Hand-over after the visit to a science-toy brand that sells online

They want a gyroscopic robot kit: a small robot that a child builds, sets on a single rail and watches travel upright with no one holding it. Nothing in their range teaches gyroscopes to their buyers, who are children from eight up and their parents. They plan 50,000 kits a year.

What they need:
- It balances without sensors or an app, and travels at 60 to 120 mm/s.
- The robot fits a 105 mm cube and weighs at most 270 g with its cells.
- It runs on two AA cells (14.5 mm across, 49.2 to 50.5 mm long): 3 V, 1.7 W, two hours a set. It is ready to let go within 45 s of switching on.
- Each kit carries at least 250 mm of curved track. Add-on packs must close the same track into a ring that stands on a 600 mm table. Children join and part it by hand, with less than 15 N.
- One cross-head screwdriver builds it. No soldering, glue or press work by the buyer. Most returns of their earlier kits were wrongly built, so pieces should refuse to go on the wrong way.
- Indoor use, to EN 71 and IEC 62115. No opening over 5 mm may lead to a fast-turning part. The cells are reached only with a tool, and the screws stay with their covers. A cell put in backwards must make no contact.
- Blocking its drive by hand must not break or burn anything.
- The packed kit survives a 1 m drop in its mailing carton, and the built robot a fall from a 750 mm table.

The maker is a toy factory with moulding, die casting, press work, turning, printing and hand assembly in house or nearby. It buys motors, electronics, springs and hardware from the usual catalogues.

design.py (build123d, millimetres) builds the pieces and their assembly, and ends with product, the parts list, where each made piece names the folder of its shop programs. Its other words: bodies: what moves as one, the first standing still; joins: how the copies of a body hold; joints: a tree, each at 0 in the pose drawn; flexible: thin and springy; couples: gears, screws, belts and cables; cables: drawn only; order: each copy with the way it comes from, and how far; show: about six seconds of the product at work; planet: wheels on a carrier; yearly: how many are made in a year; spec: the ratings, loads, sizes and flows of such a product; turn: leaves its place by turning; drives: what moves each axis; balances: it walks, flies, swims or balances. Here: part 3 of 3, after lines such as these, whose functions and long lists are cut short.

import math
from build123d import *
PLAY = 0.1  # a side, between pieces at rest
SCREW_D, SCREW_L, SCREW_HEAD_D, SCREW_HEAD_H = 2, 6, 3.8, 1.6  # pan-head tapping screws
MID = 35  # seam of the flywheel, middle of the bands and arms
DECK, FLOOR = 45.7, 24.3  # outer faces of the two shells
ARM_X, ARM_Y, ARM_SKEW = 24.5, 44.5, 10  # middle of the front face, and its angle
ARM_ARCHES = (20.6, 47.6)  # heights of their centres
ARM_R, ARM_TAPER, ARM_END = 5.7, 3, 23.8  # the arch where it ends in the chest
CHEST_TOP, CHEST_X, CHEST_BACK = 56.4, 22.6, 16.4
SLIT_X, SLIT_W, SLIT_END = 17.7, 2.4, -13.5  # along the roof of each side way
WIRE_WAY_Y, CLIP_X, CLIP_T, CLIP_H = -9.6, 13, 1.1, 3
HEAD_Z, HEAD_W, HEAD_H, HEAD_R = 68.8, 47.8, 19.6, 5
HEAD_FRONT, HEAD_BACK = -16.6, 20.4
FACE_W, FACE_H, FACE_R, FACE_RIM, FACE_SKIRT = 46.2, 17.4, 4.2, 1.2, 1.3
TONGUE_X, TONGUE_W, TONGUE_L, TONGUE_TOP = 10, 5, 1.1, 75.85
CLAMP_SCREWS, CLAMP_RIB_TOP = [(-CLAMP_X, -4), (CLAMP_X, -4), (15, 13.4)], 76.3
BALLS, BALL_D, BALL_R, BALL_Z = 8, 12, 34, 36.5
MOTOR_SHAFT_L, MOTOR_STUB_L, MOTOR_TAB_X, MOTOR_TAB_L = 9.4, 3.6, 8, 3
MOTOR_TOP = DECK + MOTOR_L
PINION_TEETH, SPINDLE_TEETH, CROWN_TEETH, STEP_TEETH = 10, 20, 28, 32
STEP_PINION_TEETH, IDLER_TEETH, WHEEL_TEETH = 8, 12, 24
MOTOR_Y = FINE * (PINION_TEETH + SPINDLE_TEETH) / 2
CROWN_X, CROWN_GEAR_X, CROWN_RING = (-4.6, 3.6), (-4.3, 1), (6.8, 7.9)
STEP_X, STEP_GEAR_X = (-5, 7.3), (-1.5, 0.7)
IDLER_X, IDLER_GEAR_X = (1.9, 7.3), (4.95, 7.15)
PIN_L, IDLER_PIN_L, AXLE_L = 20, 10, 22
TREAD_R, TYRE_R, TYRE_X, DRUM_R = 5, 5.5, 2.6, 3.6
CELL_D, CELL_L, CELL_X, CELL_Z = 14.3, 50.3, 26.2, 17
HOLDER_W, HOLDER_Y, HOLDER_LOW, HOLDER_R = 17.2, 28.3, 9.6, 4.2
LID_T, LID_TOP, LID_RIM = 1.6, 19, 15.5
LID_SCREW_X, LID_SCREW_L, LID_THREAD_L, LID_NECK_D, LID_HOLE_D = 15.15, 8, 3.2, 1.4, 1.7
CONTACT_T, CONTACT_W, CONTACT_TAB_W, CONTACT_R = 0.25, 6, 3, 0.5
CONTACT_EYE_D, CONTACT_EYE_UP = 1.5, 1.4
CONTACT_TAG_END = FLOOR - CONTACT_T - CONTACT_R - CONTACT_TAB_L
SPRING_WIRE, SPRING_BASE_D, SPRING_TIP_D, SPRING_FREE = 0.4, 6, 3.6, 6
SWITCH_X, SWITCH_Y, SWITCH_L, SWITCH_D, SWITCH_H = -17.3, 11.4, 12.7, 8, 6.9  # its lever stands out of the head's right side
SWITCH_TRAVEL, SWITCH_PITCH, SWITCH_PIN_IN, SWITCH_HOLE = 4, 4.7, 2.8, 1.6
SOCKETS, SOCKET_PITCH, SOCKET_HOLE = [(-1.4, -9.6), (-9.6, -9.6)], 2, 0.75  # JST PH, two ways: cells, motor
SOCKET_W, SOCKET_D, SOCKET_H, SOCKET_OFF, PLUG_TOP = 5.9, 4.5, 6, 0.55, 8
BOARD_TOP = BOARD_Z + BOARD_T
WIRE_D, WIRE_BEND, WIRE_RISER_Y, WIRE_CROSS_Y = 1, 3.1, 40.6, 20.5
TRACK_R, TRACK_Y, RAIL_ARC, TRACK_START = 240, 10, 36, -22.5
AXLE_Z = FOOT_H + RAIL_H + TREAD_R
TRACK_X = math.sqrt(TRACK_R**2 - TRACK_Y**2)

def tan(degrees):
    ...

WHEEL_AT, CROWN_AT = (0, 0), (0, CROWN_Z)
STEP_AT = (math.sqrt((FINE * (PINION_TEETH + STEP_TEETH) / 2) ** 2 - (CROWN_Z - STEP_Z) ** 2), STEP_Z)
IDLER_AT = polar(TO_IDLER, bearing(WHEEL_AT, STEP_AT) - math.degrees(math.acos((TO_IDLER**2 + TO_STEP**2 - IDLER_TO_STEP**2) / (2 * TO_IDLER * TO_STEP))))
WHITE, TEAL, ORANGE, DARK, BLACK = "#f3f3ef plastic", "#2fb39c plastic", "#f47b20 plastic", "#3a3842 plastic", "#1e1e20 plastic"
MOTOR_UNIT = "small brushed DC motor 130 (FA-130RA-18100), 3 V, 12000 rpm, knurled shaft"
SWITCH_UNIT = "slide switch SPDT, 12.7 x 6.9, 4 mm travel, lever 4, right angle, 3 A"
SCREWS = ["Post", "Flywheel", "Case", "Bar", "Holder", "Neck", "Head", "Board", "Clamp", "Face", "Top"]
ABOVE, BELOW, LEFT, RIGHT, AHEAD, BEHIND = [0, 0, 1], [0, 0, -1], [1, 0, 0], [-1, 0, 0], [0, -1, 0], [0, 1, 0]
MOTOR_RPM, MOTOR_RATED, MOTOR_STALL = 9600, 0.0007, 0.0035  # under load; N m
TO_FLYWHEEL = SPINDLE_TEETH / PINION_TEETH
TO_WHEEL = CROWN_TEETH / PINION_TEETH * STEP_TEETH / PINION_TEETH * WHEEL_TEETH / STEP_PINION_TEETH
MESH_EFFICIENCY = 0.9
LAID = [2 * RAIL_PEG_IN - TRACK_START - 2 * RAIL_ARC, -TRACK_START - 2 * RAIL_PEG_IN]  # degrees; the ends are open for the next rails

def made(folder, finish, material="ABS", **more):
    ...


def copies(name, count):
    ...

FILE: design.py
def at(x=0, y=0, z=0):
    return [x, y, z + AXLE_Z]


def hinge(name, moves, place, axis, on="body", **more):
    return {"name": name, "type": "hinge", "on": on, "moves": moves, "at": place, "axis": axis, **more}


def put(what, way=None, travel=40):
    step = {"put": [what] if isinstance(what, str) else what}
    return {**step, "from": way, "travel": travel} if way else step


def group(name, way, *steps, travel=60):
    """Built aside, then put in."""
    return [{"group": name, "steps": list(steps)}, put("@" + name, way, travel)]


def swing_shut(cover, side):
    """A cell cover is hung on its hooks from the side, and swung up."""
    hooks = at(side * (CELL_X + HOLDER_W / 2 + PLAY), 0, LID_RIM)
    return {"put": [cover], "turn": {"at": hooks, "axis": [0, -side, 0], "angle": 40}, "path": [[side * 2.5, 0, 0], [0, 0, -30]]}


def drive(joint, ratio, meshes):
    gain = ratio * MESH_EFFICIENCY**meshes
    return {"joint": joint, "by": ["Motor-1", "Motor shaft-1"], "rated": round(MOTOR_RATED * gain, 5), "peak": round(MOTOR_STALL * gain, 5), "speed": round(6 * MOTOR_RPM / ratio), "brake": False}


def run(degrees, pitch, seconds):
    return {"move": {"flywheel": -degrees * TRACK_R / TREAD_R * TO_WHEEL, "pitch": pitch}, "seconds": seconds, "steady": True}


def wire(colour, *points):
    """A 26 AWG lead through corners, each rounded to its bend radius."""
    path = [Vector(*at(*p)) for p in points]
    ways = [(b - a).normalized() for a, b in zip(path, path[1:])]
    through = [(path[0], ways[0])]
    for corner, before, after in zip(path[1:], ways, ways[1:]):
        reach = WIRE_BEND * tan(before.get_angle(after) / 2)
        through += [(corner - before * reach, before), (corner + after * reach, after)]
    through.append((path[-1], ways[-1]))
    return {"d": WIRE_D, "finish": f"{colour} plastic", "through": [["body", [round(v, 2) for v in p], [round(v, 3) for v in way]] for p, way in through]}


def up_the_arm(i, j):
    """From a contact's tag, through the arm beside it, to the deck."""
    tag_z, deck_z = CONTACT_TAG_END + CONTACT_EYE_UP, ARM_ARCHES[1]
    return [(i * CELL_X, j * (HOLDER_Y + CONTACT_T), tag_z), (i * ARM_X, j * WIRE_RISER_Y, tag_z), (i * ARM_X, j * WIRE_RISER_Y, deck_z)]


def cell_lead(colour, side, top):
    """From a rear contact, along the neck's left way and up through its slit, to the cell plug."""
    z, lane, (x, y) = ARM_ARCHES[1], SLIT_X + side * 0.55, SOCKETS[0]
    riser, pin = (lane, WIRE_WAY_Y - side), x - side * SOCKET_PITCH / 2
    in_chest = [(ARM_X, ARM_END), (lane, CHEST_BACK + 1.5)] if side > 0 else [(-ARM_X, WIRE_CROSS_Y), (lane, WIRE_CROSS_Y)]
    on_deck = [(*place, z) for place in (*in_chest, riser)]
    return wire(colour, *up_the_arm(side, 1), *on_deck, (*riser, BOARD_TOP), (7, riser[1], top), (pin, y, top), (pin, y, BOARD_TOP + PLUG_TOP))


def motor_lead(colour, side):
    x, y, top = SOCKETS[1][0] + side * SOCKET_PITCH / 2, SOCKETS[1][1], BOARD_TOP + PLUG_TOP
    return wire(colour, (x, y, top), (x, y, top + 3.8), (side * MOTOR_TAB_X, -2, top + 3.8), (side * MOTOR_TAB_X, MOTOR_Y - 1, MOTOR_TOP + MOTOR_TAB_L - 0.6))


product = {
    "name": "Gyroscopic monorail robot kit",
    "yearly": 50000,
    "pieces": {
        "Upper shell": made("upper_shell", WHITE),
        "Lower shell": made("lower_shell", WHITE),
        "Dark band": made("band", DARK),
        "Teal band": made("band", TEAL),
        "Arm left": made("arm_left", ORANGE),
        "Arm right": made("arm_right", ORANGE),
        "Chest cover": made("chest_cover", DARK),
        "Chest panel": made("chest_panel", ORANGE),
        "Neck frame": made("neck_frame", WHITE),
        "Head base": made("head_base", DARK),
        "Head shell": made("head_shell", WHITE),
        "Head cover": made("head_cover", BLACK),
        "Face plate": made("face_plate", DARK),
        "Eye ring": made("eye_ring", TEAL),
        "Motor clamp": made("motor_clamp", ORANGE),
        "Flywheel top": made("flywheel_top", TEAL),
        "Flywheel bottom": made("flywheel_bottom", TEAL),
        "Spindle": made("spindle", "steel", "steel C45"),
        "Motor pinion": made("motor_pinion", WHITE, "PA6"),
        "Spindle pinion": made("spindle_pinion", WHITE, "PA6"),
        "Spindle gear": made("spindle_gear", WHITE, "acetal (POM)"),
        "Crown gear": made("crown_gear", ORANGE, "PA6"),
        "Step gear": made("step_gear", WHITE, "acetal (POM)"),
        "Step pinion": made("step_pinion", WHITE, "acetal (POM)"),
        "Idler": made("idler", ORANGE, "PA6"),
        "Cheek left": made("cheek_left", TEAL),
        "Cheek right": made("cheek_right", TEAL),
        "Wheel hub": made("wheel_hub", ORANGE, "acetal (POM)"),
        "Wheel gear": made("wheel_gear", ORANGE, "acetal (POM)"),
        "Wheel flange": made("wheel_flange", ORANGE, "acetal (POM)"),
        "Tyre": made("tyre", "black rubber", "rubber NR"),
        "Cell holder": made("cell_holder", ORANGE),
        "Cell cover": made("cell_cover", DARK),
        "Contact": made("contact", "nickel", "brass C260"),
        "Switch board": made("switch_board", "green", "FR4"),
        "Rail": made("rail", TEAL),
        "Rail foot": made("rail_foot", WHITE),
        "Motor": {"bought": MOTOR_UNIT, "material": "steel", "finish": "zinc steel", "grams": 16.6},
        "Motor shaft": {"bought": MOTOR_UNIT, "material": "steel", "finish": "steel", "grams": 0.27},
        "Switch": {"bought": SWITCH_UNIT, "material": "zinc steel", "finish": "zinc steel", "grams": 1.5},
        "Switch lever": {"bought": SWITCH_UNIT, "material": "pom", "finish": BLACK, "grams": 0.1},
        "Socket": {"bought": "JST PH header B2B-PH-K, 2 ways, 2 A", "material": "PA6", "finish": WHITE, "grams": 0.12},
        "Plug": {"bought": "JST PH plug PHR-2 with crimp contacts, 2 A", "material": "PA6", "finish": WHITE, "grams": 0.12},
        "Bush": {"bought": "sintered bronze bush 2 x 5 x 3", "material": "sintered bronze", "finish": "bronze", "grams": 0.32},
        "Ball": {"bought": f"BALL {BALL_D}", "finish": "chrome"},
        "Cell": {"bought": "CELL AA", "finish": "grey plastic", "grams": 23},
        "Cell spring": {"bought": f"conical battery spring for AA, nickel plated, wire {SPRING_WIRE}, 3 active coils, free length {SPRING_FREE}, 1 N/mm", "material": "spring steel", "finish": "nickel", "grams": 0.12, "flexible": True},
        "Gear pin": {"bought": f"ISO2338 2x{PIN_L}"},
        "Idler pin": {"bought": f"grooved pin ISO 8745 2x{IDLER_PIN_L}, grooved at its pressed end", "material": "steel", "finish": "steel", "grams": 0.24},
        "Axle": {"bought": f"ISO2338 2x{AXLE_L}"},
        "Cover screw": {"bought": f"captive pan-head screw M2x{LID_SCREW_L}, cross recess, necked to {LID_NECK_D}", "material": "steel", "finish": "nickel", "grams": 0.24,
                        "threads": [{"male": True, "d": SCREW_D, "pitch": 0.4, "from": [0, 0, LID_THREAD_L - LID_SCREW_L], "to": [0, 0, -LID_SCREW_L]}]},
        "Cover nut": {"bought": "ISO4032 M2"},
        **{f"{name} screw": {"bought": f"TAPPING {SCREW_D}x{SCREW_L}"} for name in SCREWS},
    },

    "bodies": {
        "track": copies("Rail", 2) + copies("Rail foot", 3),
        "axle": ["Axle-1"],
        "body": [
            "Upper shell-1", "Lower shell-1", "Neck frame-1", "Head base-1", "Head shell-1", "Head cover-1", "Face plate-1", "Motor clamp-1", "Motor-1", "Cheek left-1", "Cheek right-1",
            "Switch board-1", "Switch-1", "Idler pin-1", "Bar screw-1", "Face screw-1", "Top screw-1",
            *[copy for name in ("Dark band", "Teal band", "Arm left", "Arm right", "Chest cover", "Chest panel", "Eye ring", "Bush", "Gear pin", "Cell holder", "Cell cover", "Cell spring", "Cell", "Socket", "Plug",
                                "Cover screw", "Cover nut", "Neck screw", "Head screw", "Board screw") for copy in copies(name, 2)],
            *copies("Clamp screw", len(CLAMP_SCREWS)),
            *[copy for name in ("Contact", "Post screw", "Case screw", "Holder screw") for copy in copies(name, 4)],
        ],
        "flywheel": ["Flywheel top-1", "Flywheel bottom-1", "Spindle-1", "Spindle gear-1", "Spindle pinion-1", *copies("Ball", BALLS), *copies("Flywheel screw", 4)],
        "rotor": ["Motor shaft-1", "Motor pinion-1"],
        "crown": ["Crown gear-1"],
        "step": ["Step gear-1", "Step pinion-1"],  # they turn as one until the clutch slips
        "idler": ["Idler-1"],
        "wheel": ["Wheel hub-1", "Wheel gear-1", "Wheel flange-1", "Tyre-1"],
        "lever": ["Switch lever-1"],
    },
    "joins": [
        *[[f"Rail-{k}", f"Rail foot-{k + end}", "snap"] for k in (1, 2) for end in (0, 1)],
        *[join for k in (1, 2) for join in (
            [f"Chest cover-{k}", "Upper shell-1", "snap"],
            [f"Chest panel-{k}", f"Chest cover-{k}", "snap"],
            [f"Eye ring-{k}", "Face plate-1", "snap"],
            [f"Cell spring-{k}", f"Contact-{2 * k - 1}", "solder"],
            [f"Socket-{k}", "Switch board-1", "solder"],
            [f"Plug-{k}", f"Socket-{k}", "press"],
        )],
        ["Switch-1", "Switch board-1", "solder"],
        ["Idler pin-1", "Cheek left-1", "press"],
        ["Bush-1", "Lower shell-1", "press"],
        ["Bush-2", "Upper shell-1", "press"],
        ["Motor pinion-1", "Motor shaft-1", "press"],
        *[[copy, "Spindle-1", "press"] for copy in ("Spindle pinion-1", "Flywheel top-1", "Spindle gear-1")],
        ["Wheel flange-1", "Wheel hub-1", "press"],  # the right cheek's boss keeps it on
        ["Tyre-1", "Wheel hub-1", "press"],  # stretched on
    ],
    "joints": [
        hinge("travel", "axle", [TRACK_X, TRACK_Y, AXLE_Z - TREAD_R], ABOVE, on="track", range=LAID, lifts_off=True),
        # The whole body is the gimbal. Like a top it stands while its spin exceeds 2 sqrt(I m g h) = 0.015 N m s, and the
        # flywheel has 0.043
        hinge("pitch", "body", at(), LEFT, on="axle", range=[-35.5, 35.5], holds_by="load"),
        hinge("flywheel", "flywheel", at(z=MID), ABOVE),
        hinge("motor", "rotor", at(0, MOTOR_Y, DECK), ABOVE),
        hinge("crown gear", "crown", at(sum(CROWN_X) / 2, *CROWN_AT), LEFT),
        hinge("step gear", "step", at(sum(STEP_X) / 2, *STEP_AT), LEFT),
        hinge("idler", "idler", at(sum(IDLER_X) / 2, *IDLER_AT), LEFT),
        hinge("wheel", "wheel", at(), LEFT),
        {"name": "switch", "type": "slide", "on": "body", "moves": "lever", "at": at(SWITCH_X - SWITCH_D / 2, SWITCH_Y, BOARD_TOP + SWITCH_H / 2), "axis": BEHIND, "range": [0, SWITCH_TRAVEL]},
    ],
    # The motor drives the whole train, but the turns are counted from the flywheel's
    "couples": [
        {"follows": "motor", "drive": "flywheel", "ratio": -TO_FLYWHEEL, "between": ["Motor pinion-1", "Spindle gear-1"]},
        {"follows": "crown gear", "drive": "flywheel", "ratio": PINION_TEETH / CROWN_TEETH, "between": ["Crown gear-1", "Spindle pinion-1"]},
        {"follows": "step gear", "drive": "crown gear", "ratio": -PINION_TEETH / STEP_TEETH, "between": ["Step gear-1", "Crown gear-1"]},
        {"follows": "idler", "drive": "step gear", "ratio": -STEP_PINION_TEETH / IDLER_TEETH, "between": ["Idler-1", "Step pinion-1"]},
        {"follows": "wheel", "drive": "idler", "ratio": -IDLER_TEETH / WHEEL_TEETH, "between": ["Wheel gear-1", "Idler-1"]},
        # The tyre rolls on the rail, carried round the ring's centre: 94 mm/s
        {"follows": "travel", "drive": "wheel", "ratio": TREAD_R / TRACK_R, "between": ["Rail-1", "Tyre-1"], "friction": True, "planet": True},
    ],
    # One motor turns the flywheel, and through it the wheel.
    "drives": [drive("flywheel", TO_FLYWHEEL, 1)],
    "balances": True,
    # Supply: two AA cells in series, 3 V, 0.55 A running and 1.6 A at most, on 26 AWG leads and 2 A plugs. Stalled, the
    # motor (1.43 ohm) with cells, fuse and leads (0.63 ohm) draws 1.46 A; the fuse holds 0.75 A and trips at 1.3 A.
    # Rear right contact (+), red lead, cell plug, resettable fuse, switch (the only stop), motor plug, red lead, motor;
    # back by the black leads to the rear left contact (-). A link through the chest joins the two front contacts.
    # The leads come soldered to contacts and motor. Before the arms go on they are pressed into the open forks on the
    # shells' rims and the deck, and laid into the neck's slit from behind, so that no plug is threaded through a hole.
    "cables": [
        cell_lead("red", -1, 74.6),
        cell_lead("black", 1, 75.8),
        wire("red", *up_the_arm(1, -1), *[(side * ARM_X, -WIRE_CROSS_Y, ARM_ARCHES[1]) for side in (1, -1)], *up_the_arm(-1, -1)[::-1]),
        motor_lead("red", 1),
        motor_lead("black", -1),
    ],
    "order": [
        put("Rail foot-2"),
        put("Rail-1", ABOVE), put("Rail-2", ABOVE), put(["Rail foot-1", "Rail foot-3"], BELOW),
        *group(
            "robot", ABOVE,
            put("Lower shell-1"), put("Bush-1", ABOVE),
            # The rotor is pressed together on the bench, on the spindle's collar, and checked for run-out and balance
            *group(
                "flywheel", ABOVE,
                put("Flywheel top-1"), put(copies("Ball", BALLS), BELOW), put("Flywheel bottom-1", BELOW), put(copies("Flywheel screw", 4), BELOW),
                put("Spindle-1", BELOW), put("Spindle gear-1", ABOVE),
            ),
            # An anvil stands on the spindle's upper end, which is still free
            put("Spindle pinion-1", BELOW),
            put(copies("Dark band", 2), ABOVE), put(copies("Teal band", 2), ABOVE),
            *group("deck", ABOVE, put("Upper shell-1"), put("Bush-2", BELOW), put("Neck frame-1", ABOVE), put(copies("Neck screw", 2), BELOW)),
            put(copies("Post screw", 4), ABOVE),
            *[step for k, way in ((1, AHEAD), (2, BEHIND)) for step in group(
                f"holder {k}", BELOW,
                put(f"Cell holder-{k}"), put(f"Cover nut-{k}", ABOVE), put(f"Contact-{2 * k}", ABOVE),
                *group(f"minus contact {k}", ABOVE, put(f"Contact-{2 * k - 1}"), put(f"Cell spring-{k}", way)),
            )],
            put(copies("Holder screw", 4), BELOW),
            *group(
                "gear case", BELOW,
                put("Cheek left-1"), put([*copies("Gear pin", 2), "Idler pin-1", "Axle-1"], RIGHT),
                put("Wheel gear-1", RIGHT), put("Idler-1", RIGHT),
                *group("wheel", RIGHT, put("Wheel hub-1"), put("Tyre-1", RIGHT), put("Wheel flange-1", RIGHT)),
                put("Step pinion-1", RIGHT), put("Step gear-1", RIGHT), put("Crown gear-1", RIGHT),
                put("Cheek right-1", RIGHT), put("Bar screw-1", LEFT),
            ),
            put(copies("Case screw", 4), BELOW),
            put(["Arm left-1", "Arm right-1"], AHEAD), put(["Arm left-2", "Arm right-2"], BEHIND),
            *[step for k, way in ((1, AHEAD), (2, BEHIND)) for step in group(f"chest {k}", ABOVE, put(f"Chest cover-{k}"), put(f"Chest panel-{k}", way))],
            put("Head base-1", ABOVE), put(copies("Head screw", 2), ABOVE),
            *group("board", ABOVE, put("Switch board-1"), put(["Switch-1", "Switch lever-1"], ABOVE), put(copies("Socket", 2), ABOVE)),
            put(copies("Board screw", 2), ABOVE),
            *group("face", AHEAD, put("Face plate-1"), put(copies("Eye ring", 2), AHEAD)),
            put("Face screw-1", BEHIND),
            *group("motor", ABOVE, put(["Motor-1", "Motor shaft-1"]), put("Motor pinion-1", BELOW)),
            put("Motor clamp-1", ABOVE), put(copies("Clamp screw", len(CLAMP_SCREWS)), ABOVE), put(copies("Plug", 2), ABOVE),
            {"put": ["Head shell-1"], "turn": {"at": at(0, HEAD_FRONT, HEAD_Z + FACE_H / 2), "axis": LEFT, "angle": 4}, "path": [[0, TONGUE_L + 2 * PLAY, 0], [0, 0, 30]]},
            put("Head cover-1", ABOVE), put("Top screw-1", ABOVE),
            put(copies("Cell", 2), BELOW), swing_shut("Cell cover-1", 1), swing_shut("Cell cover-2", -1), put(copies("Cover screw", 2), BELOW),
        ),
    ],
    "show": [run(4.5, 4, 1.5), run(9, -4, 1.5), run(13.5, 3, 1.5), run(18, 0, 1.5)],
    "spec": {"grams": 242, "volts": 3, "watts": 1.7, "run_hours": 2},
}
